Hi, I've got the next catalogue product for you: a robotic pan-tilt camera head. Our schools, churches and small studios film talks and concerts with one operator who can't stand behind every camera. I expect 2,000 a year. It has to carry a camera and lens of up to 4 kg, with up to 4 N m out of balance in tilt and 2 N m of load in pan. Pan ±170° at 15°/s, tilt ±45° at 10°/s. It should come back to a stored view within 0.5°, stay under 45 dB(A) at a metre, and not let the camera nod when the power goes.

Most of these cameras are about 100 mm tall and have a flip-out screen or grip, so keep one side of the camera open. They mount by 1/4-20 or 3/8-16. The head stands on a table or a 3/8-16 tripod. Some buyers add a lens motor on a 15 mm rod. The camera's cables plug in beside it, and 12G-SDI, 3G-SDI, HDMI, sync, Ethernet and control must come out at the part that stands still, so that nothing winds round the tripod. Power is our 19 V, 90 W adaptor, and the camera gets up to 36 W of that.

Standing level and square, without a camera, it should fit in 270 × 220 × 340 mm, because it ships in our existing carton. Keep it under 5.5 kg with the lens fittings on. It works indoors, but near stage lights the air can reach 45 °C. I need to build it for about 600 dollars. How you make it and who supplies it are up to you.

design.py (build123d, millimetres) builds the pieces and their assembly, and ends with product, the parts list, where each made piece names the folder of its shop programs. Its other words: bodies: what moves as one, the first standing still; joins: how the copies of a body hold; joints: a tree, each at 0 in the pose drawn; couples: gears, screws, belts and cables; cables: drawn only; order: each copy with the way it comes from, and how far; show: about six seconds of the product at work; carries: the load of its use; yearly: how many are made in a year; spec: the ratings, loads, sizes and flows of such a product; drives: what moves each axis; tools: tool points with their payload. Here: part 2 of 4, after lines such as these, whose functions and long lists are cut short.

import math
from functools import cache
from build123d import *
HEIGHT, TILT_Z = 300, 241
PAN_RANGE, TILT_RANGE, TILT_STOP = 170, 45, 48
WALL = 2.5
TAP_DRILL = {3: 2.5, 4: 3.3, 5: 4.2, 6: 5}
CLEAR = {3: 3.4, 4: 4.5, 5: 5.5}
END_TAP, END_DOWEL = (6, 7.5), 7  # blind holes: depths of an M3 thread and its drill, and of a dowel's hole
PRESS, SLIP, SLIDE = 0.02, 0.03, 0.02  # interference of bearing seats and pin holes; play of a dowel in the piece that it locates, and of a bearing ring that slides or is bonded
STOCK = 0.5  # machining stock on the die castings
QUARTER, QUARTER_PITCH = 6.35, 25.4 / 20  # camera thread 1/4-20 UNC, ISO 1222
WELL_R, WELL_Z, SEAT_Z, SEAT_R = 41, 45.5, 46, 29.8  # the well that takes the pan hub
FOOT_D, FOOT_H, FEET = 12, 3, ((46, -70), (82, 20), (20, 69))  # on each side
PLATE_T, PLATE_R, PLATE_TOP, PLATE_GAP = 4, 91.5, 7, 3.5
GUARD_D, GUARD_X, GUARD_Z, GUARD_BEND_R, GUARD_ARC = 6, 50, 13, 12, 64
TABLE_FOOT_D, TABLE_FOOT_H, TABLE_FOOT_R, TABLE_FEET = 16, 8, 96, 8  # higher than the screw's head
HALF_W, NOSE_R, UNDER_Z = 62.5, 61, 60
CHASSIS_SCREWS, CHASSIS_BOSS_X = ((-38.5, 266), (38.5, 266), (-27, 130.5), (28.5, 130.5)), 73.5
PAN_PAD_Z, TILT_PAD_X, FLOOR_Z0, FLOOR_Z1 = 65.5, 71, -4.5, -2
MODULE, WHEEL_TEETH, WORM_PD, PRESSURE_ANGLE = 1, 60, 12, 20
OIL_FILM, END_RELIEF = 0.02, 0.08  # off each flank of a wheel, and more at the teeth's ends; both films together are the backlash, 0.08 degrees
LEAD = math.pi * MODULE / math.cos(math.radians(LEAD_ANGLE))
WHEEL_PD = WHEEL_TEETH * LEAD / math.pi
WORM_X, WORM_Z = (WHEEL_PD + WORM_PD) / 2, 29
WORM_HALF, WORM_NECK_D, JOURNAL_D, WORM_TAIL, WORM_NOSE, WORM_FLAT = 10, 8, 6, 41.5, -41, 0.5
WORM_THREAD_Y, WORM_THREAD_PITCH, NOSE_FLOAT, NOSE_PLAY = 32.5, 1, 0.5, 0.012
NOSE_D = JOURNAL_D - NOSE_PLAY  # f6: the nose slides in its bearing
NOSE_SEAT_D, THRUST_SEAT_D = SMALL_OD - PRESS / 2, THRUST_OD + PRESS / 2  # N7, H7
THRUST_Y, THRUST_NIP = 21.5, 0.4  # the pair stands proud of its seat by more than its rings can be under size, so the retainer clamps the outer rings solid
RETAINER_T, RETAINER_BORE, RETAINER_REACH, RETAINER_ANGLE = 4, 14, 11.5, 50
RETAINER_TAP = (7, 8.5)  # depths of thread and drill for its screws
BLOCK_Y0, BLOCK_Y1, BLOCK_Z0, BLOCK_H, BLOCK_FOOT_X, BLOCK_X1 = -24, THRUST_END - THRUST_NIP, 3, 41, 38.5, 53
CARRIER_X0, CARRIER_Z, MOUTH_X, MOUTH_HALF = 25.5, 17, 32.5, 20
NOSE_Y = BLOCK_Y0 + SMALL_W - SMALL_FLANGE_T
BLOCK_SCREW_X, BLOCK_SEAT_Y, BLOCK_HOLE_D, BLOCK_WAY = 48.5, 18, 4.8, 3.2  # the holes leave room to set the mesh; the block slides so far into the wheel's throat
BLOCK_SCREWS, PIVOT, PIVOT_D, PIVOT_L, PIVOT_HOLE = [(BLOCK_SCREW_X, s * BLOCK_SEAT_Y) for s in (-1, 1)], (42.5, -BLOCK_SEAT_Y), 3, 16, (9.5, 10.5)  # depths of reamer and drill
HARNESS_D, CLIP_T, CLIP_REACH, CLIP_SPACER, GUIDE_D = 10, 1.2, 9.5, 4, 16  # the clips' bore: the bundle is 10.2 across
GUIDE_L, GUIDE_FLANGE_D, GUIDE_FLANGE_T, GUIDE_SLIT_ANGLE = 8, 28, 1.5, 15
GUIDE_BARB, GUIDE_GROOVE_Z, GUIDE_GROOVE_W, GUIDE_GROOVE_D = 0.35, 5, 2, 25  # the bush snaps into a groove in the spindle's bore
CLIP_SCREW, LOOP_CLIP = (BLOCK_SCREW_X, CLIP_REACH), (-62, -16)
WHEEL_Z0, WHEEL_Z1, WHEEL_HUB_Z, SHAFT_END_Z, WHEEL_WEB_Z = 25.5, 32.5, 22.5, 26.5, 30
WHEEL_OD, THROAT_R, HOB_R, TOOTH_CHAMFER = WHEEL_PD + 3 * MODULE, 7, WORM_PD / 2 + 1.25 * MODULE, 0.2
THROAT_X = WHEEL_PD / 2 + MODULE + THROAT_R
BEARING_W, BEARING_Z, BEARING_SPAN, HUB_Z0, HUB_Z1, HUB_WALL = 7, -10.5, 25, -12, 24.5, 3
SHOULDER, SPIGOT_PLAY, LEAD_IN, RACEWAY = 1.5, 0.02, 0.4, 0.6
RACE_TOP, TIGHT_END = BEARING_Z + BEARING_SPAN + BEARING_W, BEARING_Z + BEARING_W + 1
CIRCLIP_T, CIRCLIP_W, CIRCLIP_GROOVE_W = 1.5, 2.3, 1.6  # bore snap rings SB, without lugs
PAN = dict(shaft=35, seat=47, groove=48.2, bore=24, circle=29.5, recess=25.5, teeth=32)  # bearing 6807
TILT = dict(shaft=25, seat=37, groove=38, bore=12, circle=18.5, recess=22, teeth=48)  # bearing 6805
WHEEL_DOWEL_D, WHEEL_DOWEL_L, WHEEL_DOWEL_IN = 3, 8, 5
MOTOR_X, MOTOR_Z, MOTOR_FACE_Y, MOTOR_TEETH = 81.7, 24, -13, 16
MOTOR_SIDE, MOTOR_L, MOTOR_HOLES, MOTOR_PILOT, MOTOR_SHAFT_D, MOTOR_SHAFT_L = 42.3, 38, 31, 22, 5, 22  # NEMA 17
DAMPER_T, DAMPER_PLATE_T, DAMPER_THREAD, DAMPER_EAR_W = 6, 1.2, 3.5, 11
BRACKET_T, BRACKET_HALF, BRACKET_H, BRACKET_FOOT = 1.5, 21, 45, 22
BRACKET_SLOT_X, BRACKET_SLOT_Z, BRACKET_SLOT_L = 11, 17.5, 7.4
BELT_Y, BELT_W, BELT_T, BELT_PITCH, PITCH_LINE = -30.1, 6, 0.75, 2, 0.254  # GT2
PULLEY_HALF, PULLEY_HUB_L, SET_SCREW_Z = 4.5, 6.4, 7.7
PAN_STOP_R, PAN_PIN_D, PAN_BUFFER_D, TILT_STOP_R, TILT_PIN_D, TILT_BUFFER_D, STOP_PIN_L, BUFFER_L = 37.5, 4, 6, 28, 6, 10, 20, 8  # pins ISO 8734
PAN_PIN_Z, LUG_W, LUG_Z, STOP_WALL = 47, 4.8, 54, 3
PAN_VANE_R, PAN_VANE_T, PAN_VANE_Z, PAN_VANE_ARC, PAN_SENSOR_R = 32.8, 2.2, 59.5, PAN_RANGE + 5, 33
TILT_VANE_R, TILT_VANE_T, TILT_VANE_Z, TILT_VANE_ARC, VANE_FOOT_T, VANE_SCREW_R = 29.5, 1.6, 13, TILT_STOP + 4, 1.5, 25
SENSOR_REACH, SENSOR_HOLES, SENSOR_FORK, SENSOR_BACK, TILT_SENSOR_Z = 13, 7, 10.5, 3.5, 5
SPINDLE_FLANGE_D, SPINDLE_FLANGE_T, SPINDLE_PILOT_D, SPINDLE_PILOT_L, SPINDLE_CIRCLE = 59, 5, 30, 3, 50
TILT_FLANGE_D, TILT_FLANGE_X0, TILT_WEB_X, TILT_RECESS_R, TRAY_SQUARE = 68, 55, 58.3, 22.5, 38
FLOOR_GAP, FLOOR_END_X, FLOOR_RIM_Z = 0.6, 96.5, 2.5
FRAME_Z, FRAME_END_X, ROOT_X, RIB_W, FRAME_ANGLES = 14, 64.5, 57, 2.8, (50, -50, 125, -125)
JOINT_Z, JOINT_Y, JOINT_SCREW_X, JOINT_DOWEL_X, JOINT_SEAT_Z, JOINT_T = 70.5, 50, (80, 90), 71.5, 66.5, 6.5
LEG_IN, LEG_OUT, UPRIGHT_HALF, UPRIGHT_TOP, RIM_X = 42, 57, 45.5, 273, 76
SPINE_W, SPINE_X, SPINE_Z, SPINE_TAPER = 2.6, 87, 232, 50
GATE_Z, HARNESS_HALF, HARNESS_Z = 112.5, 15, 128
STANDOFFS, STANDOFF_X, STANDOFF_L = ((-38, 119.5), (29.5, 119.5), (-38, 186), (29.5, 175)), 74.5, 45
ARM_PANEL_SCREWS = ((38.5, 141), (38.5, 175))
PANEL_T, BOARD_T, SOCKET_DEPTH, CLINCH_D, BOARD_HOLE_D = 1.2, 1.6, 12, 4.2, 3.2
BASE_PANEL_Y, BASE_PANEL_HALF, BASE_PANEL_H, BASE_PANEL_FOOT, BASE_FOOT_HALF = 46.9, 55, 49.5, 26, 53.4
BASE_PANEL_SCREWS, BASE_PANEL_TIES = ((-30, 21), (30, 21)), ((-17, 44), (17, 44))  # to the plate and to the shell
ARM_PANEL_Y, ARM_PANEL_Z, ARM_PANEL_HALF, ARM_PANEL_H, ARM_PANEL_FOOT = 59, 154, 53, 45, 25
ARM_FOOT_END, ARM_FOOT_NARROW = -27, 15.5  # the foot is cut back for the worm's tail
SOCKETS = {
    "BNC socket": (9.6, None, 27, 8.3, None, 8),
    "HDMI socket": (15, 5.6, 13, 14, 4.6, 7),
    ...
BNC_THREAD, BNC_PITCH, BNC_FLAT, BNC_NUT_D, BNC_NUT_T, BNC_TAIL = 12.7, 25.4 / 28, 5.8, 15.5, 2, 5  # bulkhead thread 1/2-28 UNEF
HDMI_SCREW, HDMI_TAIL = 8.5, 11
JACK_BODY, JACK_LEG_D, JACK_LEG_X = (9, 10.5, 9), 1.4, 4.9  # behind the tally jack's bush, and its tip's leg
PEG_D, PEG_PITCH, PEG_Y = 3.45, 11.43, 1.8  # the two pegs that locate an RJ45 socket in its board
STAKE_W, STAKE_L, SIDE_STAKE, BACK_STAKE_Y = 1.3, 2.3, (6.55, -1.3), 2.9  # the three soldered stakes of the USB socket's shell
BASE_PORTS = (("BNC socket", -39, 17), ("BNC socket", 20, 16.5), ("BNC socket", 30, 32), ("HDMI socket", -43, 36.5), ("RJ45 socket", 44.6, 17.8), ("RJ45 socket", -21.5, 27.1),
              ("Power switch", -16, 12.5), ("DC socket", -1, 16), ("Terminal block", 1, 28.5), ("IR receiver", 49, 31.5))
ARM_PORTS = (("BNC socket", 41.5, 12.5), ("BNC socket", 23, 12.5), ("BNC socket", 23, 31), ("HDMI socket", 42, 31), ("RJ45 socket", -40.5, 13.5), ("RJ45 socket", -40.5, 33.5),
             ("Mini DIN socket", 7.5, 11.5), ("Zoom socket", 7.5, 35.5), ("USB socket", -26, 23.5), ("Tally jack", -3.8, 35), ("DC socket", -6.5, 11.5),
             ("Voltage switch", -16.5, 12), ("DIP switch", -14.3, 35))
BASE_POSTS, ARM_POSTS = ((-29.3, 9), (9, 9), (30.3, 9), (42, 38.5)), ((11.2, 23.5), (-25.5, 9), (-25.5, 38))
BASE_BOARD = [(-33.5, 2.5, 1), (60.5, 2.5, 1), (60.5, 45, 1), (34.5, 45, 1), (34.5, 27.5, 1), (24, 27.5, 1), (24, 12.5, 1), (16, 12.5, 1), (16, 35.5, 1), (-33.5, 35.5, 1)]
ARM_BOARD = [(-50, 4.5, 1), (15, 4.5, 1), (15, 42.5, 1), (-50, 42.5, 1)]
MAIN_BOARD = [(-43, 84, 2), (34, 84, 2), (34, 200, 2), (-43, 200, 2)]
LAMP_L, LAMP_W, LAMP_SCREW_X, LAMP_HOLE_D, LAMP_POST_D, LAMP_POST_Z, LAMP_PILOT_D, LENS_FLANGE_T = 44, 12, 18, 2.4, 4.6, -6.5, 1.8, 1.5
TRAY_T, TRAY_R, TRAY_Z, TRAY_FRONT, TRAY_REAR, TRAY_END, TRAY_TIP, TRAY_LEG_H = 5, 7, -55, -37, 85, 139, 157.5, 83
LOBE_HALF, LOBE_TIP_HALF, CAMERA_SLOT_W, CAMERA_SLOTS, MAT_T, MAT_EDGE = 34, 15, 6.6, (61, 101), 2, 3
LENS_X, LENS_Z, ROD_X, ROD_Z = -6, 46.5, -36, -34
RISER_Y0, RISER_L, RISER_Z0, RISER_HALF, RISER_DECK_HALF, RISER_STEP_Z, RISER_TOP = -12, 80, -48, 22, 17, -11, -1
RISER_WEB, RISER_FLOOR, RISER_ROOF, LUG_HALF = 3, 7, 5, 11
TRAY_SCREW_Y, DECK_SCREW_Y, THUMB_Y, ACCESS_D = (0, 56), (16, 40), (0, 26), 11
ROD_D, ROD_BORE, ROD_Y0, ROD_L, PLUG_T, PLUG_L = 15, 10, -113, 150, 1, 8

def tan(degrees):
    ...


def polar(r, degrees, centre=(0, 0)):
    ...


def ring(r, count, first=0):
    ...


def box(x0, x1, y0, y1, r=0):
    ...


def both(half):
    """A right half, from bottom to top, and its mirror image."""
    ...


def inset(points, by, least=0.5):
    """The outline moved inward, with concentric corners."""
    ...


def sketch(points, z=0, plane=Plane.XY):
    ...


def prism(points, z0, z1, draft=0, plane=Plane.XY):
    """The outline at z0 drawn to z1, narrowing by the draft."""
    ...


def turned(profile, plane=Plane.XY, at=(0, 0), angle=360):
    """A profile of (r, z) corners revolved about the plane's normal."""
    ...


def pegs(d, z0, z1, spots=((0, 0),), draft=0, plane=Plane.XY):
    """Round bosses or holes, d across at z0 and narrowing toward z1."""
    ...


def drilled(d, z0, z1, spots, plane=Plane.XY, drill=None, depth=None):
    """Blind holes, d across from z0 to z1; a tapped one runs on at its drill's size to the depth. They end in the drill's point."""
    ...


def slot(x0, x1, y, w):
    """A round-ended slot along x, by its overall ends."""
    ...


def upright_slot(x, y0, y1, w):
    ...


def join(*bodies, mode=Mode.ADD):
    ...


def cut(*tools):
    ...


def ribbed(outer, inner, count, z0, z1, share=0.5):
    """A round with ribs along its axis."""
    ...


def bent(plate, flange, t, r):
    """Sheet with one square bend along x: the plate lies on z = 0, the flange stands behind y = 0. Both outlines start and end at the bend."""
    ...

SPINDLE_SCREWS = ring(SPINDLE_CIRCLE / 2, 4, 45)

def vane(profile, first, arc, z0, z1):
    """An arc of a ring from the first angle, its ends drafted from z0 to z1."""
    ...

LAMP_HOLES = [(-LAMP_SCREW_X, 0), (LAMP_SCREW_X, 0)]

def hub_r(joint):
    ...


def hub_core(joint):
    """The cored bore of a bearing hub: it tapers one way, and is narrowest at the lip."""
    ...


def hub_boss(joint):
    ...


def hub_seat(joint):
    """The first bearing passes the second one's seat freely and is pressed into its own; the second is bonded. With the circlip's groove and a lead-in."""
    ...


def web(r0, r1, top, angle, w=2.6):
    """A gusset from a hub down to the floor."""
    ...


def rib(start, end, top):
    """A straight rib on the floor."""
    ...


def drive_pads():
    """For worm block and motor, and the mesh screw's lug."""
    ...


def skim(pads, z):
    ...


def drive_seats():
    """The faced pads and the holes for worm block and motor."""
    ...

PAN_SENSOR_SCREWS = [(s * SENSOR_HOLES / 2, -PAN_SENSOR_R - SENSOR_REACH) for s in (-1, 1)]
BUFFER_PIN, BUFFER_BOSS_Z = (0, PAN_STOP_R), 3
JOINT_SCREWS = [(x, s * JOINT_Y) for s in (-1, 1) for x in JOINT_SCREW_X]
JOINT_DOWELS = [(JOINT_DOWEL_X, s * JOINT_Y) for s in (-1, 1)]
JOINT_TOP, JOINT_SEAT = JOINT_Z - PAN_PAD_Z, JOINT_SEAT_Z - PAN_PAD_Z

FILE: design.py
JOINT_PADS = [box(JOINT_DOWEL_X - 4.5, FLOOR_END_X, s * JOINT_Y - 7, s * JOINT_Y + 7, 3) for s in (-1, 1)]
FLOOR_HALF = NOSE_R - WALL - FLOOR_GAP


def foot_openings():
    pockets = [prism(slot(JOINT_SCREW_X[0] - 4.8, JOINT_SCREW_X[1] + 4.8, s * JOINT_Y, 9.6), FLOOR_Z0, JOINT_SEAT, 3) for s in (-1, 1)]
    pockets += [prism(box(ROOT_X + 3, JOINT_DOWEL_X - 4, s * JOINT_Y - 3.7, s * JOINT_Y + 3.7, 1.5), FLOOR_Z0, JOINT_TOP - 3.3, 4) for s in (-1, 1)]
    window = prism(box(-4, 4, -PAN_SENSOR_R - 7, -PAN_SENSOR_R + 6.05, 1), FLOOR_Z0, FLOOR_Z1 + 1, 3)
    return [*pockets, window, *pegs(CLEAR[5] + 0.2, JOINT_SEAT, JOINT_TOP + STOCK, JOINT_SCREWS, 1.5)]


@cache
def cast_foot_chassis():
    edge = [(-FLOOR_HALF, -FLOOR_HALF, FLOOR_HALF - 0.5), (FLOOR_END_X + 0.3, -FLOOR_HALF - 1.5, 2), (FLOOR_END_X + 0.3, FLOOR_HALF + 1.5, 2), (-FLOOR_HALF, FLOOR_HALF, FLOOR_HALF - 0.5)]
    inside = inset(edge, 2.3)
    inside[1:3] = [(FLOOR_END_X + 9, *p[1:]) for p in inside[1:3]]
    with BuildPart() as chassis:
        add(prism(edge, FLOOR_Z0, FRAME_Z, 1.2))
        cut(prism(inside, FRAME_Z, FLOOR_Z1, 2.5))
        for s in (-1, 1):  # a deep frame of walls and spokes takes the upright's moment to the hub
            add(prism(box(34, FRAME_END_X + 1, s * (LEG_IN + 1.5) - RIB_W / 2, s * (LEG_IN + 1.5) + RIB_W / 2), FLOOR_Z1 - 0.5, FRAME_Z, 1.5))
        for a in FRAME_ANGLES:
            reach = FLOOR_HALF / (abs(math.sin(math.radians(a))) if abs(a) < 90 else 1) - 0.8
            add(Rot(0, 0, a) * prism(box(hub_r(PAN) - 1.5, reach, -RIB_W / 2, RIB_W / 2), FLOOR_Z1 - 0.5, FRAME_Z, 1.5))
        cut(prism([(FRAME_END_X + 0.4, FLOOR_RIM_Z), (FLOOR_END_X + 1, FLOOR_RIM_Z), (FLOOR_END_X + 1, FRAME_Z + 1), (FRAME_END_X - 0.4, FRAME_Z + 1)], -70, 70, plane=Plane.XZ))
        add([prism(box(ROOT_X, JOINT_DOWEL_X, s * JOINT_Y - 7, s * JOINT_Y + 7, 1), FLOOR_Z1 - 0.5, JOINT_TOP - 0.3, 2) for s in (-1, 1)])
        add(hub_boss(PAN))
        add(drive_pads())
        add([prism(pad, FLOOR_Z1 - 0.5, JOINT_TOP + STOCK, 2) for pad in JOINT_PADS])
        add(prism(box(-7.5, 7.5, -PAN_SENSOR_R - SENSOR_REACH - 4, -PAN_SENSOR_R - SENSOR_REACH + 4, 2), FLOOR_Z1 - 0.5, 0, 3))
        add(pegs(8.6, FLOOR_Z1 - 0.5, BUFFER_BOSS_Z, [BUFFER_PIN], 3))
        cut(hub_core(PAN), foot_openings(), pegs(3.4, BUFFER_BOSS_Z, FLOOR_Z0, [BUFFER_PIN], 3))
    return chassis.part


JOINT_DOWEL_D, JOINT_DOWEL_L, JOINT_DOWEL_IN = 3, 10, 5


def make_foot_chassis():
    with BuildPart() as chassis:
        add(cast_foot_chassis())
        cut(hub_seat(PAN), drive_seats(), skim(JOINT_PADS, JOINT_TOP))
        cut(pegs(3, 0, FLOOR_Z0, PAN_SENSOR_SCREWS), pegs(PAN_PIN_D - PRESS, BUFFER_BOSS_Z, FLOOR_Z0, [BUFFER_PIN]))
        cut(pegs(JOINT_DOWEL_D - PRESS, JOINT_TOP, FLOOR_Z0, JOINT_DOWELS))
    return chassis.part


def on_upright(y, z):
    """A place on the upright in the tilt drive's frame."""
    return TILT_Z - z, y


TILT_SENSOR_SCREWS = [(-TILT_VANE_R - SENSOR_REACH, s * SENSOR_HOLES / 2) for s in (-1, 1)]
CUPS, POSTS, PANEL_POSTS = ([on_upright(*p) for p in spots] for spots in (CHASSIS_SCREWS, STANDOFFS, ARM_PANEL_SCREWS))
SOLE, RIM_TOP, CUP_SEAT, POST_TOP = TILT_Z - JOINT_Z, RIM_X - TILT_PAD_X, CHASSIS_BOSS_X - TILT_PAD_X, STANDOFF_X - TILT_PAD_X
SOLE_TOP = FLOOR_END_X - TILT_PAD_X - 1
SOLE_SCREWS, SOLE_DOWELS = ([(y, x - TILT_PAD_X) for x, y in spots] for spots in (JOINT_SCREWS, JOINT_DOWELS))


LEG_RIBS = (((LEG_IN + 1.7, JOINT_Z + 5), (LEG_IN + 1.7, HARNESS_Z + 14)), ((JOINT_Y - 0.5, JOINT_Z + 14), (JOINT_Y - 0.5, HARNESS_Z - 2)))


def spine(side, end, taper):
    """A deep rib up from a sole, which runs out at the height of the rim."""
    top, y = SPINE_X - TILT_PAD_X, side * (LEG_IN + 0.3 + SPINE_W / 2)
    blade = prism(box(end, SOLE - 3, y - SPINE_W / 2, y + SPINE_W / 2), FLOOR_Z1 - 0.5, top, 1.1)
    return blade.cut(prism([(end - 0.1, RIM_TOP - 1), (end + taper, top + 0.1), (end - 0.1, top + 0.1)], -70, 70, plane=Plane.XZ))


STOP_SLOT_W, STOP_TOP = TILT_BUFFER_D + 1, FLOOR_Z0 + BUFFER_L
STOP_REACH = TILT_STOP - math.degrees((STOP_SLOT_W - TILT_BUFFER_D) / 2 / TILT_STOP_R)
STOP_ENDS = [polar(TILT_STOP_R, 180 + s * STOP_REACH) for s in (-1, 1)]


def upright_openings():
    """The cups for the housing's bosses, and the arc slot that ends the tilt."""
    half, lean = STOP_SLOT_W / 2, BUFFER_L * tan(1)
    section = [(TILT_STOP_R - half - lean, FLOOR_Z0), (TILT_STOP_R + half + lean, FLOOR_Z0), (TILT_STOP_R + half, STOP_TOP), (TILT_STOP_R - half, STOP_TOP)]
    arc = Rot(0, 0, 180 - STOP_REACH) * turned(section, angle=2 * STOP_REACH)
    ends = pegs(STOP_SLOT_W, STOP_TOP, FLOOR_Z0, STOP_ENDS, -1)
    return [arc.fuse(*ends).clean(), *pegs(8.8, FLOOR_Z0, CUP_SEAT, CUPS, 3), *pegs(CLEAR[3] + 0.2, CUP_SEAT, RIM_TOP, CUPS, 2)]


def stop_walls():
    """Round each end of the slot, as high as the buffer."""
    r = STOP_SLOT_W / 2 + STOP_WALL
    return [Rot(0, 0, 180 + s * STOP_REACH) * prism([(TILT_STOP_R - s * r, 0), (TILT_STOP_R + s * r, 0), (TILT_STOP_R + s * r, s * r, r - 0.5), (TILT_STOP_R - s * r, s * r, r - 0.5)], FLOOR_Z1 - 0.5, STOP_TOP, 1.5) for s in (-1, 1)]


@cache
def cast_upright_chassis():
    half = [(HARNESS_HALF, HARNESS_Z, 5), (HARNESS_HALF, GATE_Z, 3), (LEG_IN, GATE_Z, 3), (LEG_IN, JOINT_Z - 2 * STOCK, 1), (LEG_OUT, JOINT_Z - 2 * STOCK, 1), (LEG_OUT, HARNESS_Z - 8, 5),
            (UPRIGHT_HALF, HARNESS_Z + 4, 5), (UPRIGHT_HALF, UPRIGHT_TOP + 1, 7), (16, UPRIGHT_TOP + 1, 4), (9, UPRIGHT_TOP + 14, 4)]
    edge = [(*on_upright(y, z), r) for y, z, r in both(half)]
    with BuildPart() as chassis:
        add(prism(edge, FLOOR_Z0, RIM_TOP, 1.5))
        cut(prism(inset(edge, 2.2, 1), RIM_TOP, FLOOR_Z1, 3.5))
        for s in (-1, 1):  # the soles of the legs, each with its cheek
            add(prism(box(SOLE - JOINT_T - 0.6, SOLE + 2 * STOCK - 0.1, *sorted((s * (LEG_IN + 0.3), s * (LEG_OUT - 0.3))), 1), FLOOR_Z1 - 0.5, SOLE_TOP, 1))
            cheek = prism(box(SOLE - 30, SOLE - 3, *sorted((s * (LEG_OUT - 3.1), s * (LEG_OUT - 0.5)))), FLOOR_Z1 - 0.5, SOLE_TOP - 8, 1.2)
            add(cheek.cut(prism([(SOLE - 31, RIM_TOP - 1), (SOLE - JOINT_T, SOLE_TOP - 7), (SOLE - 31, SOLE_TOP)], -70, 70, plane=Plane.XZ)))
            for (y0, z0), (y1, z1) in LEG_RIBS:
                add(rib(on_upright(s * y0, z0), on_upright(s * y1, z1), RIM_TOP))
        add(spine(-1, TILT_Z - SPINE_Z, SPINE_TAPER))
        add(spine(1, SOLE - 30, 12))  # the rear one ends under the arm panel
        join(hub_boss(TILT), stop_walls())
        add([web(hub_r(TILT) - 1.5, UPRIGHT_HALF - 1, HUB_Z1 - 8, a) for a in (75, -75, 100, -100)])
        add(drive_pads())
        join(pegs(13.6, FLOOR_Z1 - 0.5, RIM_TOP, CUPS, 3), pegs(7.4, FLOOR_Z1 - 0.5, POST_TOP, POSTS, 3))
        add([prism(box(x - 3.6, x + 3.6, y - 3.6, UPRIGHT_HALF - 1, 1.5), FLOOR_Z1 - 0.5, RIM_TOP, 3) for x, y in PANEL_POSTS])
        add([prism(box(x - 3.6, x + 3.6, -LEG_IN - 1.5, y), FLOOR_Z1 - 0.5, POST_TOP - 0.5, 3) for x, y in POSTS if y < 0])  # tied to the spine
        add([prism(box(x - 6 * (y > 0), x + 5.5, y - 2.5, y + 2.5), FLOOR_Z1 - 0.5, POST_TOP - 0.6, 3) for x, y in POSTS[:2]])  # and to cup and rim
        x = TILT_SENSOR_SCREWS[0][0]
        add(prism(upright_slot(x, -7, 7, 7), FLOOR_Z1 - 0.5, TILT_SENSOR_Z, 2))
        cut(hub_core(TILT), upright_openings())
    return chassis.part


def make_upright_chassis():
    with BuildPart() as chassis:
        add(cast_upright_chassis())
        cut(hub_seat(TILT), drive_seats(), prism(box(SOLE, SOLE + 2, -70, 70), FLOOR_Z0, SOLE_TOP))
        cut(pegs(3, POST_TOP, FLOOR_Z0, POSTS), pegs(3, RIM_TOP, FLOOR_Z0, PANEL_POSTS))
        cut(drilled(3, TILT_SENSOR_Z, TILT_SENSOR_Z - END_TAP[0], TILT_SENSOR_SCREWS, drill=TAP_DRILL[3], depth=END_TAP[1]))
        cut(pegs(5, SOLE, SOLE - JOINT_T - 1, SOLE_SCREWS, plane=Plane.YZ), pegs(JOINT_DOWEL_D + SLIP, SOLE, SOLE - JOINT_T - 1, SOLE_DOWELS, plane=Plane.YZ))
    return chassis.part


# ======== Shafts, wheels and worms
SEAT = SEAT_Z - PAN_PAD_Z
TILT_Z0, TILT_Z1, TILT_WEB = TILT_FLANGE_X0 - TILT_PAD_X, BEARING_Z, TILT_WEB_X - TILT_PAD_X
TRAY_SCREWS = ring(TRAY_SQUARE / math.sqrt(2), 4, 45)
TILT_PIN, VANE_SCREWS = (-TILT_STOP_R, 0), [polar(VANE_SCREW_R, 180 + TILT_VANE_ARC * share) for share in (0.2, 0.8)]


def wheel_screws(joint):
    return ring(joint["circle"] / 2, 4, 45)


def wheel_dowel(joint):
    return [(-joint["circle"] / 2, 0)]


def seats(joint):
    return joint["shaft"] + PRESS / 2, joint["shaft"] - SLIDE


def journal(joint):
    """From the shoulder to the shaft's end. The first inner ring is pressed on over a short cone; the second slides, so that the wave washer preloads both."""
    tight, r = (size / 2 for size in seats(joint))
    return [(joint["shaft"] / 2 + SHOULDER, BEARING_Z), (tight, BEARING_Z), (tight, TIGHT_END - 1), (r, TIGHT_END), (r, SHAFT_END_Z - LEAD_IN), (r - LEAD_IN, SHAFT_END_Z)]


def shaft_end(joint):
    thread, depth = END_TAP
    cut(drilled(3, SHAFT_END_Z, SHAFT_END_Z - thread, wheel_screws(joint), drill=TAP_DRILL[3], depth=depth))
    cut(drilled(WHEEL_DOWEL_D - PRESS, SHAFT_END_Z, SHAFT_END_Z - END_DOWEL + 1, wheel_dowel(joint), drill=WHEEL_DOWEL_D - 0.2, depth=END_DOWEL))


def make_pan_spindle():
    r, pilot, flange, foot = PAN["bore"] / 2, SPINDLE_PILOT_D / 2 - SPIGOT_PLAY, SPINDLE_FLANGE_D / 2, SEAT - SPINDLE_PILOT_L
    profile = [(r, foot + 0.5), (r + 0.5, foot), (pilot - 0.4, foot), (pilot, foot + 0.4), (pilot, SEAT), (flange, SEAT), (flange, SEAT + SPINDLE_FLANGE_T),
               (PAN["shaft"] / 2 + SHOULDER, SEAT + SPINDLE_FLANGE_T), *journal(PAN), (r + 0.3, SHAFT_END_Z), (r, SHAFT_END_Z - 0.3)]
    with BuildPart() as spindle:
        revolve(sketch(profile, 0, Plane.XZ), Axis.Z)
        cut(pegs(GUIDE_GROOVE_D, foot + GUIDE_GROOVE_Z, foot + GUIDE_GROOVE_Z + GUIDE_GROOVE_W))
        cut(pegs(4, SEAT, SEAT + SPINDLE_FLANGE_T, SPINDLE_SCREWS))
        shaft_end(PAN)
    return spindle.part


def make_tilt_shaft():
    r, flange = TILT["bore"] / 2, TILT_FLANGE_D / 2
    profile = [(r, TILT_Z0), (flange - 0.5, TILT_Z0), (flange, TILT_Z0 + 0.5), (flange, TILT_Z1), (TILT_RECESS_R, TILT_Z1), (TILT_RECESS_R, TILT_WEB),
               (TILT["shaft"] / 2 + SHOULDER, TILT_WEB), *journal(TILT), (r, SHAFT_END_Z)]
    with BuildPart() as shaft:
        revolve(sketch(profile, 0, Plane.XZ), Axis.Z)
        cut(pegs(5, TILT_Z0, TILT_Z1, TRAY_SCREWS), pegs(TILT_PIN_D - PRESS, TILT_Z0, TILT_Z1, [TILT_PIN]))
        shaft_end(TILT)
    return shaft.part


SPACER_L, SPACER_WALL, SPACER_PLAY = BEARING_SPAN - BEARING_W, 1.8, 0.1


def bearing_spacer(joint):
    r = joint["seat"] / 2 - SPACER_PLAY
    with BuildPart() as spacer:
        revolve(sketch([(r - SPACER_WALL, 0), (r - 0.3, 0), (r, 0.3), (r, SPACER_L - 0.3), (r - 0.3, SPACER_L), (r - SPACER_WALL, SPACER_L)], 0, Plane.XZ), Axis.Z)
    return spacer.part


def make_pan_spacer():
    return bearing_spacer(PAN)


def make_tilt_spacer():
    return bearing_spacer(TILT)


def flank(side, reach, off):
    """The point of a wheel's flank that the worm's flank generates, so far from the worm's axis and off the wheel's middle: (radius, degrees)."""
    radius, rise, ease = math.hypot(reach, off), LEAD / math.tau, OIL_FILM + END_RELIEF * (off / (WHEEL_Z1 - WORM_Z)) ** 4
    along = side * (LEAD / 4 + ease - (radius - WORM_PD / 2) * tan(PRESSURE_ANGLE)) + rise * math.atan2(off, reach)
    slope = -side * tan(PRESSURE_ANGLE) * reach / radius - rise * off / radius ** 2
    contact = (WORM_PD / 2 - reach) / slope
    return math.hypot(WORM_X - reach, contact), math.degrees(math.atan2(contact, WORM_X - reach) - (contact - along) / (WHEEL_PD / 2))


def tooth_gap(off):
    """A section of the gap on +x, so far off the wheel's middle."""
    root, deep, shallow = WORM_X - math.sqrt(HOB_R ** 2 - off ** 2), math.sqrt((HOB_R - 0.2) ** 2 - off ** 2), WORM_PD / 2 - 1.7 * MODULE
    left, right = ([flank(side, reach, off) for reach in (deep, (deep + shallow) / 2, shallow)] for side in (-1, 1))
    spots = [(*polar(*p), WORM_Z + off) for p in (*left[::-1], (root, left[0][1]), (root, right[0][1]), *right)]
    return Wire([Edge.make_three_point_arc(*spots[:3]), *(Edge.make_line(*spots[k:k + 2]) for k in (2, 3, 4)), Edge.make_three_point_arc(*spots[5:]), Edge.make_line(spots[-1], spots[0])])


def worm_wheel(joint, tapped=()):
    """Throated: its teeth wrap round the worm and bear along a line."""
    r, seat, out = joint["bore"] / 2, joint["shaft"] / 2 + SPIGOT_PLAY, WHEEL_OD / 2
    blank = [(r, SHAFT_END_Z), (seat, SHAFT_END_Z), (seat, WHEEL_HUB_Z + 0.3), (seat + 0.3, WHEEL_HUB_Z), (seat + 2, WHEEL_HUB_Z), (seat + 2, WHEEL_Z0), (out - TOOTH_CHAMFER, WHEEL_Z0),
             (out, WHEEL_Z0 + TOOTH_CHAMFER), (out, WHEEL_Z1 - TOOTH_CHAMFER), (out - TOOTH_CHAMFER, WHEEL_Z1), (joint["recess"], WHEEL_Z1), (joint["recess"], WHEEL_WEB_Z), (r, WHEEL_WEB_Z)]
    gap = Solid.make_loft([tooth_gap(k * (WHEEL_Z1 - WORM_Z + 0.1) / 3) for k in range(-3, 4)])
    with BuildPart() as wheel:
        revolve(sketch(blank, 0, Plane.XZ), Axis.Z)
        cut(Pos(0, 0, WORM_Z) * Solid.make_torus(THROAT_X, THROAT_R))
        cut(pegs(3.2, SHAFT_END_Z, WHEEL_WEB_Z, wheel_screws(joint)), pegs(WHEEL_DOWEL_D + SLIP, SHAFT_END_Z, WHEEL_WEB_Z, wheel_dowel(joint)), pegs(3, WHEEL_Z0, WHEEL_Z1, tapped))
        cut([Rot(0, 0, k * 360 / WHEEL_TEETH) * gap for k in range(WHEEL_TEETH)])
    return wheel.part


def make_pan_wheel():
    return worm_wheel(PAN)


def make_tilt_wheel():
    return worm_wheel(TILT, VANE_SCREWS)


def make_tilt_vane():
    foot, tip, under = TILT_VANE_T / 2, TILT_VANE_T / 2 - 0.2, WHEEL_Z0 - VANE_FOOT_T
    inner = VANE_SCREW_R - 2.9
    profile = [(inner, WHEEL_Z0), (inner + 0.05, under), (TILT_VANE_R - foot, under, 0.4), (TILT_VANE_R - tip, TILT_VANE_Z), (TILT_VANE_R + tip, TILT_VANE_Z), (TILT_VANE_R + foot, WHEEL_Z0)]
    with BuildPart() as piece:
        add(vane(profile, 180, TILT_VANE_ARC, WHEEL_Z0, TILT_VANE_Z))
        cut(pegs(3.2, WHEEL_Z0, under, VANE_SCREWS))
    return piece.part


WORM_OD, WORM_ROOT = WORM_PD + 2 * MODULE, WORM_PD - 2.5 * MODULE
WORM_GAP = LEAD / 2 - 2.5 * MODULE * tan(PRESSURE_ANGLE)  # the groove's width at its root
NOSE_SHOULDER_Y = -NOSE_Y - NOSE_FLOAT
FLAT_END = BELT_Y - PULLEY_HALF + 0.6


def worm_profile():
    neck = WORM_NECK_D / 2
    side = lambda j, shoulder, end: [(WORM_OD / 2, WORM_HALF - 1), (WORM_OD / 2 - 1, WORM_HALF), (neck, WORM_HALF), (neck, shoulder), (j, shoulder), (j, end - 0.4), (j - 0.4, end), (0, end)]
    return [*((r, -z) for r, z in reversed(side(NOSE_D / 2, NOSE_SHOULDER_Y, -WORM_NOSE))), *side(JOURNAL_D / 2, THRUST_Y, WORM_TAIL)]

def make_worm():
    root, out = WORM_ROOT / 2, WORM_OD / 2 + 0.2
    mouth = WORM_GAP / 2 + (out - root) * tan(PRESSURE_ANGLE)
    groove = Solid.sweep(sketch([(root, -WORM_GAP / 2), (out, -mouth), (out, mouth), (root, WORM_GAP / 2)], 0, Plane.XZ), Edge.make_helix(LEAD, LEAD, WORM_PD / 2), is_frenet=True)
    with BuildPart() as worm:
        revolve(sketch(worm_profile(), 0, Plane.XZ), Axis.Z)
        for k in range(-4, 4):
            cut(Pos(0, 0, k * LEAD) * groove)
        cut(prism(box(JOURNAL_D / 2 - WORM_FLAT, JOURNAL_D, -3, 3), WORM_NOSE, FLAT_END))
    return worm.part


BLOCK_SECTION = [(BLOCK_FOOT_X, BLOCK_Z0), (BLOCK_X1, BLOCK_Z0), (BLOCK_X1, BLOCK_H, 1), (CARRIER_X0, BLOCK_H, 1), (CARRIER_X0, CARRIER_Z, 1), (BLOCK_FOOT_X, CARRIER_Z, 3)]
RETAINER_SCREWS = ring(RETAINER_REACH, 2, RETAINER_ANGLE)


def make_worm_block():
    nose, tail = NOSE_SEAT_D / 2, THRUST_SEAT_D / 2
    bore = [(0, BLOCK_Y0), (nose + LEAD_IN, BLOCK_Y0), (nose, BLOCK_Y0 + LEAD_IN), (nose, THRUST_Y), (tail, THRUST_Y), (tail, BLOCK_Y1 - LEAD_IN), (tail + LEAD_IN, BLOCK_Y1), (0, BLOCK_Y1)]
    with BuildPart() as block:
        add(prism(BLOCK_SECTION, -BLOCK_Y0, -BLOCK_Y1, plane=Plane.XZ))
        cut(turned([(r, -y) for r, y in bore], Plane.XZ, (WORM_X, WORM_Z)))
        cut(prism(box(-MOUTH_HALF, MOUTH_HALF, CARRIER_Z, BLOCK_H), CARRIER_X0, MOUTH_X, plane=Plane.YZ))
        cut(pegs(BLOCK_HOLE_D, BLOCK_Z0, BLOCK_H, BLOCK_SCREWS), drilled(PIVOT_D + SLIP, BLOCK_Z0, BLOCK_Z0 + PIVOT_HOLE[0], [PIVOT], drill=PIVOT_D - 0.2, depth=PIVOT_HOLE[1]))
        cut(drilled(3, -BLOCK_Y1, RETAINER_TAP[0] - BLOCK_Y1, [(WORM_X + x, WORM_Z + z) for x, z in RETAINER_SCREWS], Plane.XZ, TAP_DRILL[3], RETAINER_TAP[1]))
        cut(drilled(3, BLOCK_H, BLOCK_H - END_TAP[0], [CLIP_SCREW], drill=TAP_DRILL[3], depth=END_TAP[1]))
    return block.part


RETAINER = [(17.2, 0, 4.3), (0, 19.9, 13), (-17.2, 0, 4.3), (0, -19.9, 13)]
RETAINER_HOLES = [(0, 0, RETAINER_BORE), *((*p, CLEAR[3]) for p in ring(RETAINER_REACH, 2))]


def make_retainer():
    with BuildPart() as plate:
        extrude(sketch(RETAINER), RETAINER_T, dir=(0, 0, 1))
        cut(sheet_holes(RETAINER_HOLES, 0, RETAINER_T))
    return plate.part


# ======== Sheet metal: each piece as its plate, its flange, and the holes in each
def socket_hole(kind, x, y, turn=False):
    """A round hole is (x, y, d); any other is an outline."""
    w, h = SOCKETS[kind][:2]
    if kind == "BNC socket":  # with a flat, against the bayonet's twist
        r = BNC_THREAD / 2 + 0.1
        end = math.degrees(math.asin((BNC_FLAT + 0.1) / r))
        return [(x + p[0], y + p[1], *p[2:]) for p in both([(r, -r, r), (r, r * tan(end / 2), r), polar(r, end)])]
    if h is None:
        return x, y, w + 0.4
    w, h = (h, w) if turn else (w, h)
    return box(x - w / 2 - 0.2, x + w / 2 + 0.2, y - h / 2 - 0.2, y + h / 2 + 0.2, 0.2)


def sheet_holes(holes, z0, z1, plane=Plane.XY):
    return [prism(h, z0, z1, plane=plane) if isinstance(h, list) else pegs(h[2], z0, z1, [h[:2]], plane=plane)[0] for h in holes]


def leaf(half, start, end, r):
    return [(half, start), (half, end, r), (-half, end, r), (-half, start)]


def tray_deck(edge=0, start=TRAY_R + TRAY_T):
    middle = (TRAY_FRONT + TRAY_REAR) / 2
    lobe = [(LOBE_HALF, TRAY_END, 8), (LOBE_TIP_HALF, TRAY_TIP, 16)]
    tip = [(middle + x, *rest) for x, *rest in both(lobe)]
    deck = [(TRAY_REAR, start), (TRAY_REAR, TRAY_END, 12), *tip, (TRAY_FRONT, TRAY_END, 12), (TRAY_FRONT, start)]
    return inset(deck, edge) if edge else deck


MOTOR_SCREWS = ring(MOTOR_HOLES / math.sqrt(2), 4, 45)
GUARD_SCREWS = [(s * GUARD_X, GUARD_Z - PLATE_TOP) for s in (-1, 1)]
BASE_HDMI_SCREW, ARM_HDMI_SCREW = (BASE_PORTS[3][1], BASE_PORTS[3][2] - HDMI_SCREW), (ARM_PORTS[3][1] - HDMI_SCREW, ARM_PORTS[3][2])
ARM_FOOT = [*leaf(ARM_PANEL_HALF, 2 * PANEL_T, ARM_PANEL_FOOT, 2)[:2], (ARM_FOOT_END, ARM_PANEL_FOOT, 2), (ARM_FOOT_END, ARM_FOOT_NARROW, 2), *leaf(ARM_PANEL_HALF, 2 * PANEL_T, ARM_FOOT_NARROW, 2)[2:]]
SHEETS = {
    "motor bracket": dict(t=BRACKET_T, r=BRACKET_T, plate=leaf(BRACKET_HALF, 2 * BRACKET_T, BRACKET_H, 3), flange=leaf(BRACKET_HALF, 2 * BRACKET_T, BRACKET_FOOT, 3),
                          holes=[(0, MOTOR_Z, MOTOR_PILOT + 0.5), *((x, MOTOR_Z + y, CLEAR[3]) for x, y in MOTOR_SCREWS)],
                          flange_holes=[slot(s * BRACKET_SLOT_X - BRACKET_SLOT_L / 2, s * BRACKET_SLOT_X + BRACKET_SLOT_L / 2, BRACKET_SLOT_Z, CLEAR[3]) for s in (-1, 1)]),
    "base panel": dict(t=PANEL_T, r=PANEL_T, flange=leaf(BASE_FOOT_HALF, 2 * PANEL_T, BASE_PANEL_FOOT, 2),
                       plate=both([(BASE_FOOT_HALF, 2 * PANEL_T), (BASE_FOOT_HALF, 3 * PANEL_T), (BASE_PANEL_HALF, 5 * PANEL_T, 1), (BASE_PANEL_HALF, BASE_PANEL_H, 2)]),
                       holes=[*(socket_hole(*port) for port in BASE_PORTS), *((*p, CLINCH_D) for p in BASE_POSTS), *((*p, CLEAR[3]) for p in (*GUARD_SCREWS, *BASE_PANEL_TIES, BASE_HDMI_SCREW))],
                       flange_holes=[(*p, CLEAR[3]) for p in BASE_PANEL_SCREWS]),
    "arm panel": dict(t=PANEL_T, r=PANEL_T, plate=leaf(ARM_PANEL_HALF, 2 * PANEL_T, ARM_PANEL_H, 2), flange=ARM_FOOT,
                      holes=[*(socket_hole(*port, True) for port in ARM_PORTS), *((*p, CLINCH_D) for p in ARM_POSTS), (*ARM_HDMI_SCREW, CLEAR[3])],
                      flange_holes=[(ARM_PANEL_Z - z, ARM_PANEL_Y - y, CLEAR[3]) for y, z in ARM_PANEL_SCREWS]),
    "tray": dict(t=TRAY_T, r=TRAY_R, plate=tray_deck(),
                 flange=[(TRAY_REAR, TRAY_R + TRAY_T), (TRAY_REAR, TRAY_LEG_H - 25, 15), (TRAY_REAR - 20, TRAY_LEG_H, 15), (TRAY_FRONT, TRAY_LEG_H, 8), (TRAY_FRONT, TRAY_R + TRAY_T)],
                 holes=[slot(TRAY_FRONT + 14, TRAY_REAR - 14, y, CAMERA_SLOT_W) for y in CAMERA_SLOTS],
                 flange_holes=[slot(TRAY_FRONT + 9, TRAY_REAR - 30, -TRAY_Z + s * TRAY_SQUARE / 2, CLEAR[5]) for s in (-1, 1)]),
}


def sheet_piece(t, r, plate, flange, holes, flange_holes):
    with BuildPart() as piece:
        add(bent(plate, flange, t, r))
        cut(sheet_holes(holes, 0, t), sheet_holes(flange_holes, 0, -t, Plane.XZ))
    return piece.part


def make_motor_bracket():
    return sheet_piece(**SHEETS["motor bracket"])


def make_base_panel():
    return sheet_piece(**SHEETS["base panel"])


def make_arm_panel():
    return sheet_piece(**SHEETS["arm panel"])


def make_tray():
    return sheet_piece(**SHEETS["tray"])


MAT_OUTLINE = tray_deck(MAT_EDGE)
MAT_SLOTS = [inset(hole, -0.7) for hole in SHEETS["tray"]["holes"]]


def make_mat():
    with BuildPart() as mat:
        extrude(sketch(MAT_OUTLINE), MAT_T, dir=(0, 0, 1))
        cut(sheet_holes(MAT_SLOTS, 0, MAT_T))
    return mat.part


# ======== Boards, bare
def mirrored(points):
    """A port board faces its panel, so it sees the panel's places mirrored."""
    return [(-p[0], *p[1:]) for p in points]


BOARDS = {"base board": (mirrored(BASE_BOARD)[::-1], mirrored(BASE_POSTS), BOARD_HOLE_D), "arm board": (mirrored(ARM_BOARD)[::-1], mirrored(ARM_POSTS), BOARD_HOLE_D),
          "main board": (MAIN_BOARD, STANDOFFS, BOARD_HOLE_D), "lamp board": (box(-LAMP_L / 2, LAMP_L / 2, -LAMP_W / 2, LAMP_W / 2, 1), LAMP_HOLES, LAMP_HOLE_D)}


def anchor_holes(kind):
    """The large holes in the board that anchor a socket, about its axis."""
    if kind == "RJ45 socket":
        return pegs(PEG_D, 0, BOARD_T, both([(PEG_PITCH / 2, PEG_Y)]))
    if kind == "USB socket":
        sides = [upright_slot(x, y - STAKE_L / 2, y + STAKE_L / 2, STAKE_W) for x, y in both([SIDE_STAKE])]
        return [prism(stake, 0, BOARD_T) for stake in (*sides, slot(-STAKE_L / 2, STAKE_L / 2, BACK_STAKE_Y, STAKE_W))]
    return pegs(JACK_LEG_D, 0, BOARD_T, [(JACK_LEG_X, 0)]) if kind == "Tally jack" else []


def bare_board(outline, holes, d, ports=(), turn=0):
    with BuildPart() as board:
        extrude(sketch(outline), BOARD_T, dir=(0, 0, 1))
        cut(pegs(d, 0, BOARD_T, holes), [Pos(-x, y) * Rot(0, 0, turn) * hole for kind, x, y in ports for hole in anchor_holes(kind)])
    return board.part


def make_base_board():
    return bare_board(*BOARDS["base board"], BASE_PORTS)


def make_arm_board():
    return bare_board(*BOARDS["arm board"], ARM_PORTS, 90)


def make_main_board():
    return bare_board(*BOARDS["main board"])


def make_lamp_board():
    return bare_board(*BOARDS["lamp board"])


# ======== Riser and rod; the riser is a length of profile along y
RISER_SECTION = [(LENS_X + RISER_HALF, RISER_Z0, 1), (LENS_X + RISER_HALF, RISER_STEP_Z, 1), (LENS_X + RISER_DECK_HALF + 2, RISER_STEP_Z, 0.5), (LENS_X + RISER_DECK_HALF, RISER_TOP, 0.5),
                 (LENS_X - RISER_DECK_HALF, RISER_TOP, 0.5), (LENS_X - RISER_DECK_HALF - 2, RISER_STEP_Z, 0.5), (LENS_X - RISER_HALF, RISER_STEP_Z, 1), (LENS_X - RISER_HALF, ROD_Z + LUG_HALF - 1, 3),
                 (ROD_X - LUG_HALF - 3, ROD_Z + LUG_HALF - 1, 6), (ROD_X - LUG_HALF - 3, RISER_Z0, 1)]
RISER_VOID = [(LENS_X - RISER_HALF + RISER_WEB + 1, RISER_Z0 + RISER_FLOOR, 2), (LENS_X + RISER_HALF - RISER_WEB, RISER_Z0 + RISER_FLOOR, 2), (LENS_X + RISER_HALF - RISER_WEB, RISER_STEP_Z - RISER_WEB, 2),
              (LENS_X + RISER_DECK_HALF - RISER_WEB, RISER_STEP_Z - 1, 2), (LENS_X + RISER_DECK_HALF - RISER_WEB - 1, RISER_TOP - RISER_ROOF, 2), (LENS_X - RISER_DECK_HALF + RISER_WEB + 1, RISER_TOP - RISER_ROOF, 2),
              (LENS_X - RISER_DECK_HALF + RISER_WEB, RISER_STEP_Z - 1, 2), (LENS_X - RISER_HALF + RISER_WEB + 1, RISER_STEP_Z - RISER_WEB, 2)]
ROD_ROOM, ROD_VEE, LUG_X = ROD_D / 2 + 0.4, 25, ROD_X - LUG_HALF - 3  # the wing screws wedge the rod into a vee of twice this angle
VEE_TIP = ROD_D / 2 / math.sin(math.radians(ROD_VEE))
VEE_HALF = [(-ROD_ROOM, ROD_ROOM, ROD_ROOM), (VEE_TIP - ROD_ROOM / tan(ROD_VEE), ROD_ROOM, 3), (ROD_ROOM, (VEE_TIP - ROD_ROOM) * tan(ROD_VEE), 3)]
ROD_SEAT = [(ROD_X + x, ROD_Z + s * z, r) for s in (-1, 1) for x, z, r in VEE_HALF[::-s]]
RISER_Y1 = RISER_Y0 + RISER_L


def make_riser():
    with BuildPart() as riser:
        add(prism(RISER_SECTION, -RISER_Y0, -RISER_Y1, plane=Plane.XZ))
        cut(prism(RISER_VOID, -RISER_Y0, -RISER_Y1, plane=Plane.XZ), prism(ROD_SEAT, -RISER_Y0, -RISER_Y1, plane=Plane.XZ))
        cut(pegs(QUARTER, RISER_Z0, RISER_Z0 + RISER_FLOOR, [(LENS_X, y) for y in TRAY_SCREW_Y]))
        decks = [(LENS_X, y) for y in DECK_SCREW_Y]
        cut(pegs(ACCESS_D, RISER_Z0, RISER_Z0 + RISER_FLOOR, decks), pegs(CAMERA_SLOT_W, RISER_TOP, RISER_TOP - RISER_ROOF, decks))
        cut(pegs(5, LUG_X, ROD_X, [(y, ROD_Z) for y in THUMB_Y], plane=Plane.YZ))
    return riser.part


def make_rod():
    r, bore = ROD_D / 2, ROD_BORE / 2
    with BuildPart() as rod:
        revolve(sketch([(bore, 0), (r - 0.3, 0), (r, 0.3), (r, ROD_L - 0.3), (r - 0.3, ROD_L), (bore, ROD_L)], 0, Plane.XZ), Axis.Z)
    return rod.part


PLUG_HEAD_D, PLUG_D = 14.4, ROD_BORE - 0.1


def make_rod_plug():
    with BuildPart() as plug:
        revolve(sketch([(0, -PLUG_T), (PLUG_HEAD_D / 2, -PLUG_T), (PLUG_HEAD_D / 2, 0), (PLUG_D / 2, 0), (PLUG_D / 2, PLUG_L - 0.5), (PLUG_D / 2 - 0.5, PLUG_L), (0, PLUG_L)], 0, Plane.XZ), Axis.Z)
    return plug.part


# ======== Bought pieces
def hexagon(across):
    return ring(across / math.sqrt(3), 6)


def sleeve(outer, inner, z0, z1):
    with BuildPart() as piece:
        revolve(sketch(box(inner / 2, outer / 2, z0, z1), 0, Plane.XZ), Axis.Z)
    return piece.part


def screw(d, length, head, high, key, button=False):
    top = [(head / 2, 0.15 * high), (0.45 * head, 0.45 * high), (0.33 * head, 0.8 * high), (0.62 * key, high)] if button else [(head / 2, 0.9 * high), (head / 2 - 0.1 * high, high)]
    with BuildPart() as piece:
        revolve(sketch([(0, -length), (0.38 * d, -length), (d / 2, 0.12 * d - length), (d / 2, 0), (head / 2, 0), *top, (0, high)], 0, Plane.XZ), Axis.Z)
        cut(prism(hexagon(key), 0.45 * high, high))
    return piece.part


def cap_screw(d, length):  # ISO 4762
    return screw(d, length, {3: 5.5, 4: 7, 5: 8.5}[d], d, {3: 2.5, 4: 3, 5: 4}[d])


def button_screw(d, length):  # ISO 7380
    return screw(d, length, 1.9 * d, 0.55 * d, {3: 2, 4: 2.5, 5: 3}[d], True)


def make_tapping_screw():
    with BuildPart() as piece:
        revolve(sketch([(0, -6.5), (0.2, -6.5), (1.1, -4.75), (1.1, 0), (2.1, 0), (2.1, 1.05), (1.4, 1.8), (0, 1.8)], 0, Plane.XZ), Axis.Z)
        cut(prism(box(-1, 1, -0.25, 0.25), 0.85, 2), prism(box(-0.25, 0.25, -1, 1), 0.85, 2))
    return piece.part


SET_SCREW_L, REST_SCREW_L = 4, 6


def grub_screw(d, length):  # ISO 4026
    with BuildPart() as piece:
        revolve(sketch([(0, -length), (0.39 * d, -length), (d / 2, 0.11 * d - length), (d / 2, 0), (0, 0)], 0, Plane.XZ), Axis.Z)
        cut(prism(hexagon(d / 2), -min(0.39 * length, d), 0))
    return piece.part


def make_worm_nut():  # ISO 7040 M6
    with BuildPart() as piece:
        extrude(sketch(hexagon(10)), 5.2)
        add(turned([(0, 0), (5, 0), (5.8, 0.62), (5.8, 4.58), (5, 5.2), (0, 5.2)]), mode=Mode.INTERSECT)
        add(turned([(0, 5.2), (4.7, 5.2), (4.7, 6.3), (4, 7), (0, 7)]))
        cut(pegs(JOURNAL_D, 0, 7))
    return piece.part


def dowel(d, length):  # ISO 2338 and ISO 8734
    c = d / 10
    with BuildPart() as piece:
        revolve(sketch([(0, 0), (d / 2 - c, 0), (d / 2, c), (d / 2, length - c), (d / 2 - c, length), (0, length)], 0, Plane.XZ), Axis.Z)
    return piece.part


def raceway(r, width, half, deep):
    return [(r, width / 2 - half), (r - deep, width / 2 - half), (r - deep, width / 2 + half), (r, width / 2 + half)] if deep else []


def inner_race(bore, width, wall=1.9, deep=0):
    r, c = bore / 2, 0.3
    with BuildPart() as piece:
        revolve(sketch([(r, c), (r + c, 0), (r + wall, 0), *raceway(r + wall, width, 1.25, deep), (r + wall, width), (r + c, width), (r, width - c)], 0, Plane.XZ), Axis.Z)
    return piece.part


def outer_race(outer, bore, width, wall=1.9, flange=(), deep=0):
    shield, land = bore / 2 + wall + 0.1, outer / 2 - wall
    profile = [(shield, 0.3), (land, 0.3), (land, 0), (outer / 2 - 0.3, 0), (outer / 2, 0.3), *(flange or [(outer / 2, width - 0.3), (outer / 2 - 0.3, width)]), (land, width), (land, width - 0.3), (shield, width - 0.3)]
    with BuildPart() as piece:
        revolve(sketch(profile + raceway(shield, width, 1.2, deep)[::-1], 0, Plane.XZ), Axis.Z)
    return piece.part


def circlip(joint):
    r = joint["groove"] / 2
    with BuildPart() as piece:
        revolve(sketch(box(r - CIRCLIP_W, r - 0.03, 0, CIRCLIP_T), 0, Plane.XZ), Axis.Z, 335)
    return piece.part


def make_rubber_foot():
    with BuildPart() as piece:
        add(pegs(FOOT_D, 0, -FOOT_H, draft=17.5))
    return piece.part


def make_table_foot():
    with BuildPart() as piece:
        add(pegs(TABLE_FOOT_D, 0, -TABLE_FOOT_H, draft=10))
    return piece.part


def make_spacer_post():
    with BuildPart() as piece:
        extrude(sketch(hexagon(5.5)), STANDOFF_L)
        add(pegs(3, 0, -6))
        cut(pegs(3, STANDOFF_L, STANDOFF_L - 8))
    return piece.part


def make_motor():
    h = MOTOR_SIDE / 2
    square = lambda c: both([(h - c, -h), (h, c - h), (h, h - c), (h - c, h)])
    with BuildPart() as piece:
        add([prism(square(c), z0, z1) for c, z0, z1 in ((3.5, 0, -9), (6, -9, 10 - MOTOR_L), (3.5, 10 - MOTOR_L, -MOTOR_L))])
        add(pegs(MOTOR_PILOT, 0, 2))
        add(prism(box(h - 1, h + 4, -8, 8), 1 - MOTOR_L, 8 - MOTOR_L))  # the lead's socket
        cut(pegs(MOTOR_SHAFT_D + 0.2, 2, 3 - MOTOR_L), pegs(26.4, -9, 10 - MOTOR_L), pegs(3, 0, -5.5, MOTOR_SCREWS))
    return piece.part


def make_motor_rotor():
    with BuildPart() as piece:
        join(pegs(MOTOR_SHAFT_D, 3.1 - MOTOR_L, MOTOR_SHAFT_L), pegs(26, -9.1, 10.1 - MOTOR_L))
        cut(prism(box(MOTOR_SHAFT_D / 2 - WORM_FLAT, 4, -3, 3), 4, MOTOR_SHAFT_L))
    return piece.part


def make_motor_damper():
    """Two steel plates with rubber bonded between them: one is screwed to the motor, the other to the bracket."""
    reach = MOTOR_HOLES / math.sqrt(2) + DAMPER_EAR_W / 2
    with BuildPart() as piece:
        add(pegs(34, 0, DAMPER_T))
        add([Rot(0, 0, a) * prism(slot(-reach, reach, 0, DAMPER_EAR_W), z, z + DAMPER_PLATE_T) for a, z in ((45, 0), (-45, DAMPER_T - DAMPER_PLATE_T))])
        add(pegs(6, DAMPER_T - DAMPER_THREAD, DAMPER_T, MOTOR_SCREWS[1::2]))
        cut(pegs(MOTOR_PILOT + 0.5, 0, DAMPER_T), pegs(CLEAR[3], 0, DAMPER_T, MOTOR_SCREWS[::2]), pegs(3, 0, DAMPER_T, MOTOR_SCREWS[1::2]))
    return piece.part


def pulley_r(teeth):
    return teeth * BELT_PITCH / math.pi / 2 - PITCH_LINE


def pulley(teeth, bore):
    """Teeth about z = 0, the hub toward +z, the set screw on +x."""
    r = pulley_r(teeth)
    with BuildPart() as piece:
        add(ribbed(r, r - 0.75, teeth, 1 - PULLEY_HALF, PULLEY_HALF - 1, 0.45))
        add([pegs(2 * r + 3.6, s * (PULLEY_HALF - 1), s * PULLEY_HALF)[0] for s in (-1, 1)])
        add(pegs(bore + 8, PULLEY_HALF, PULLEY_HALF + PULLEY_HUB_L))
        cut(pegs(bore, -PULLEY_HALF, PULLEY_HALF + PULLEY_HUB_L), pegs(3, 0, bore + 4, [(0, SET_SCREW_Z)], plane=Plane.YZ))
    return piece.part


def belt(joint):
    """In the plane of its pulleys."""
    def loop(out):
        discs = [Pos(x, z) * Circle(pulley_r(teeth) + out, mode=Mode.PRIVATE) for x, z, teeth in ((WORM_X, WORM_Z, joint["teeth"]), (MOTOR_X, MOTOR_Z, MOTOR_TEETH))]
        return Face(Wire.make_convex_hull([e for disc in discs for e in disc.edges()]))
    band = loop(BELT_T) - loop(0.02)
    with BuildPart() as piece:
        extrude(band, BELT_W / 2, both=True)
    return piece.part


def make_home_sensor():
    """The fork's slot is at the origin and opens downward; its tab reaches out along +x."""
    with BuildPart() as piece:
        add([prism(box(*sorted((s * 2.5, s * 5.8)), -3.2, 3.2), 0, -SENSOR_FORK) for s in (-1, 1)])
        add(prism([(-5.8, -3.2), (7, -3.2), (9, -6.5), (SENSOR_REACH + 3.5, -6.5), (SENSOR_REACH + 3.5, 6.5), (9, 6.5), (7, 3.2), (-5.8, 3.2)], 0, SENSOR_BACK))
        cut(pegs(3.2, 0, SENSOR_BACK, [(SENSOR_REACH, s * SENSOR_HOLES / 2) for s in (-1, 1)]))
    return piece.part


def make_harness_clip():
    out = HARNESS_D / 2 + CLIP_T
    with BuildPart() as piece:
        add(pegs(2 * out, -4, 4, [(0, out)], plane=Plane.YZ))
        add(prism(box(-4, 4, 0, CLIP_REACH + 3.5), 0, CLIP_T))
        cut(pegs(HARNESS_D, -4, 4, [(0, out)], plane=Plane.YZ), pegs(CLEAR[3], 0, CLIP_T, [(0, CLIP_REACH)]))
    return piece.part


def make_harness_bush():
    """About the spindle's lower end. Its slit springs open for one cable at a time, and closes to let the barb into the bore."""
    r, bore, flange = PAN["bore"] / 2 - 0.05, GUIDE_D / 2, GUIDE_FLANGE_D / 2
    tip, catch = PAN["bore"] / 2 + GUIDE_BARB, GUIDE_GROOVE_Z + 0.15
    barb = [(r, catch), (tip, catch), (tip, catch + 0.5), (r - 0.4, GUIDE_L)]
    with BuildPart() as piece:
        revolve(sketch([(bore, -GUIDE_FLANGE_T, 1.5), (flange, -GUIDE_FLANGE_T), (flange, 0), (r, 0), *barb, (bore, GUIDE_L, 1.5)], 0, Plane.XZ), Axis.Z, 360 - GUIDE_SLIT_ANGLE)
    return piece.part


def socket(kind):
    """About the point where its axis meets the board's plane."""
    (w, h, length, mouth_w, mouth_h, depth), back = SOCKETS[kind], SOCKET_DEPTH - PANEL_T
    with BuildPart() as piece:
        add(prism(box(-w / 2, w / 2, -h / 2, h / 2), 0, length) if h else pegs(w, 0, length))
        if kind == "Terminal block":
            cut([prism(box(x - 1.6, x + 1.6, -3.5, 0), length - depth, length) for x in (-7.5, -2.5, 2.5, 7.5)])
            cut([prism(box(x - 1.6, x + 1.6, 3, 6), z, z + 3.5) for x in (-7.5, -2.5, 2.5, 7.5) for z in (length - 6, length - 12)])
        elif mouth_w:
            cut(prism(box(-mouth_w / 2, mouth_w / 2, -mouth_h / 2, mouth_h / 2), length - depth, length) if h else pegs(mouth_w, length - depth, length))
        if kind == "BNC socket":
            join(pegs(4.6, length - depth, length - 2), pegs(BNC_THREAD, back, SOCKET_DEPTH + 4), pegs(15, back - 2, back), pegs(4.5, 2, -BNC_TAIL))
            join(pegs(2, -5.5, 5.5, [(0, length - 4)], plane=Plane.YZ))  # the bayonet's studs
            cut(sleeve(w + 1, w - 0.8, length - 8.5, length - 6.5), sleeve(w + 1, 7, 0, back - 2), prism(box(-7, 7, BNC_FLAT, 7), back, length))
        elif kind == "HDMI socket":
            join(prism(box(-9, 9, -HDMI_SCREW - 3, 4, 3), back, -HDMI_TAIL + 6), pegs(7, -HDMI_TAIL + 6, -HDMI_TAIL, draft=8))
            cut(prism(box(-mouth_w / 2, mouth_w / 2, -mouth_h / 2, mouth_h / 2), length - depth, length), pegs(3, back, back - 6, [(0, -HDMI_SCREW)]))
        elif kind == "DC socket":
            add(pegs(2.1, length - depth, length - 1))
        elif kind == "Tally jack":
            add(prism(box(-JACK_BODY[1] / 2, JACK_BODY[1] / 2, -JACK_BODY[0] / 2, JACK_BODY[0] / 2), 0, JACK_BODY[2]))
            cut(pegs(mouth_w, length - depth, length))
        elif kind == "USB socket":
            add(prism(box(-5.5, 5.5, 0.1, 1.9), length - depth, length - 0.6))  # the tongue
        elif kind == "RJ45 socket":
            cut(prism(box(-3, 3, 0, 5.6), length - depth, length))  # for the latch
        elif kind.endswith("switch"):
            add(prism(box(-mouth_w / 2 + 0.5, 0, -mouth_h / 2 + 0.4, mouth_h / 2 - 0.4), length - depth, length + 1.2))
    return piece.part


def make_bnc_nut():
    with BuildPart() as piece:
        add(sleeve(BNC_NUT_D, BNC_THREAD, 0, BNC_NUT_T))
        cut(prism(box(-8, 8, -0.8, 0.8), BNC_NUT_T - 0.7, BNC_NUT_T))
    return piece.part


PLUG_BODY, PLUG_TAIL = 14, 16


def plug(kind):
    """For this socket, about its mouth; but for the BNC's, its lead leaves along -x."""
    w, _, _, mouth, _, depth = SOCKETS[kind]
    with BuildPart() as piece:
        if kind == "BNC socket":
            join(ribbed(7.2, 6.9, 30, -9, 2), pegs(10, 2, PLUG_BODY - 5), pegs(7, PLUG_BODY - 5, PLUG_BODY))
            cut(pegs(w, -9, 0), prism(box(-5.6, 5.6, -1.1, 1.1), -9, -2.9))
        else:
            join(pegs(mouth, 1 - depth, 0), pegs(w, 0, PLUG_BODY), pegs(7, 0, -PLUG_TAIL, [(0, PLUG_BODY - 5)], 3, Plane.YZ))
            cut(pegs(2.1, 1 - depth, 0))
    return piece.part
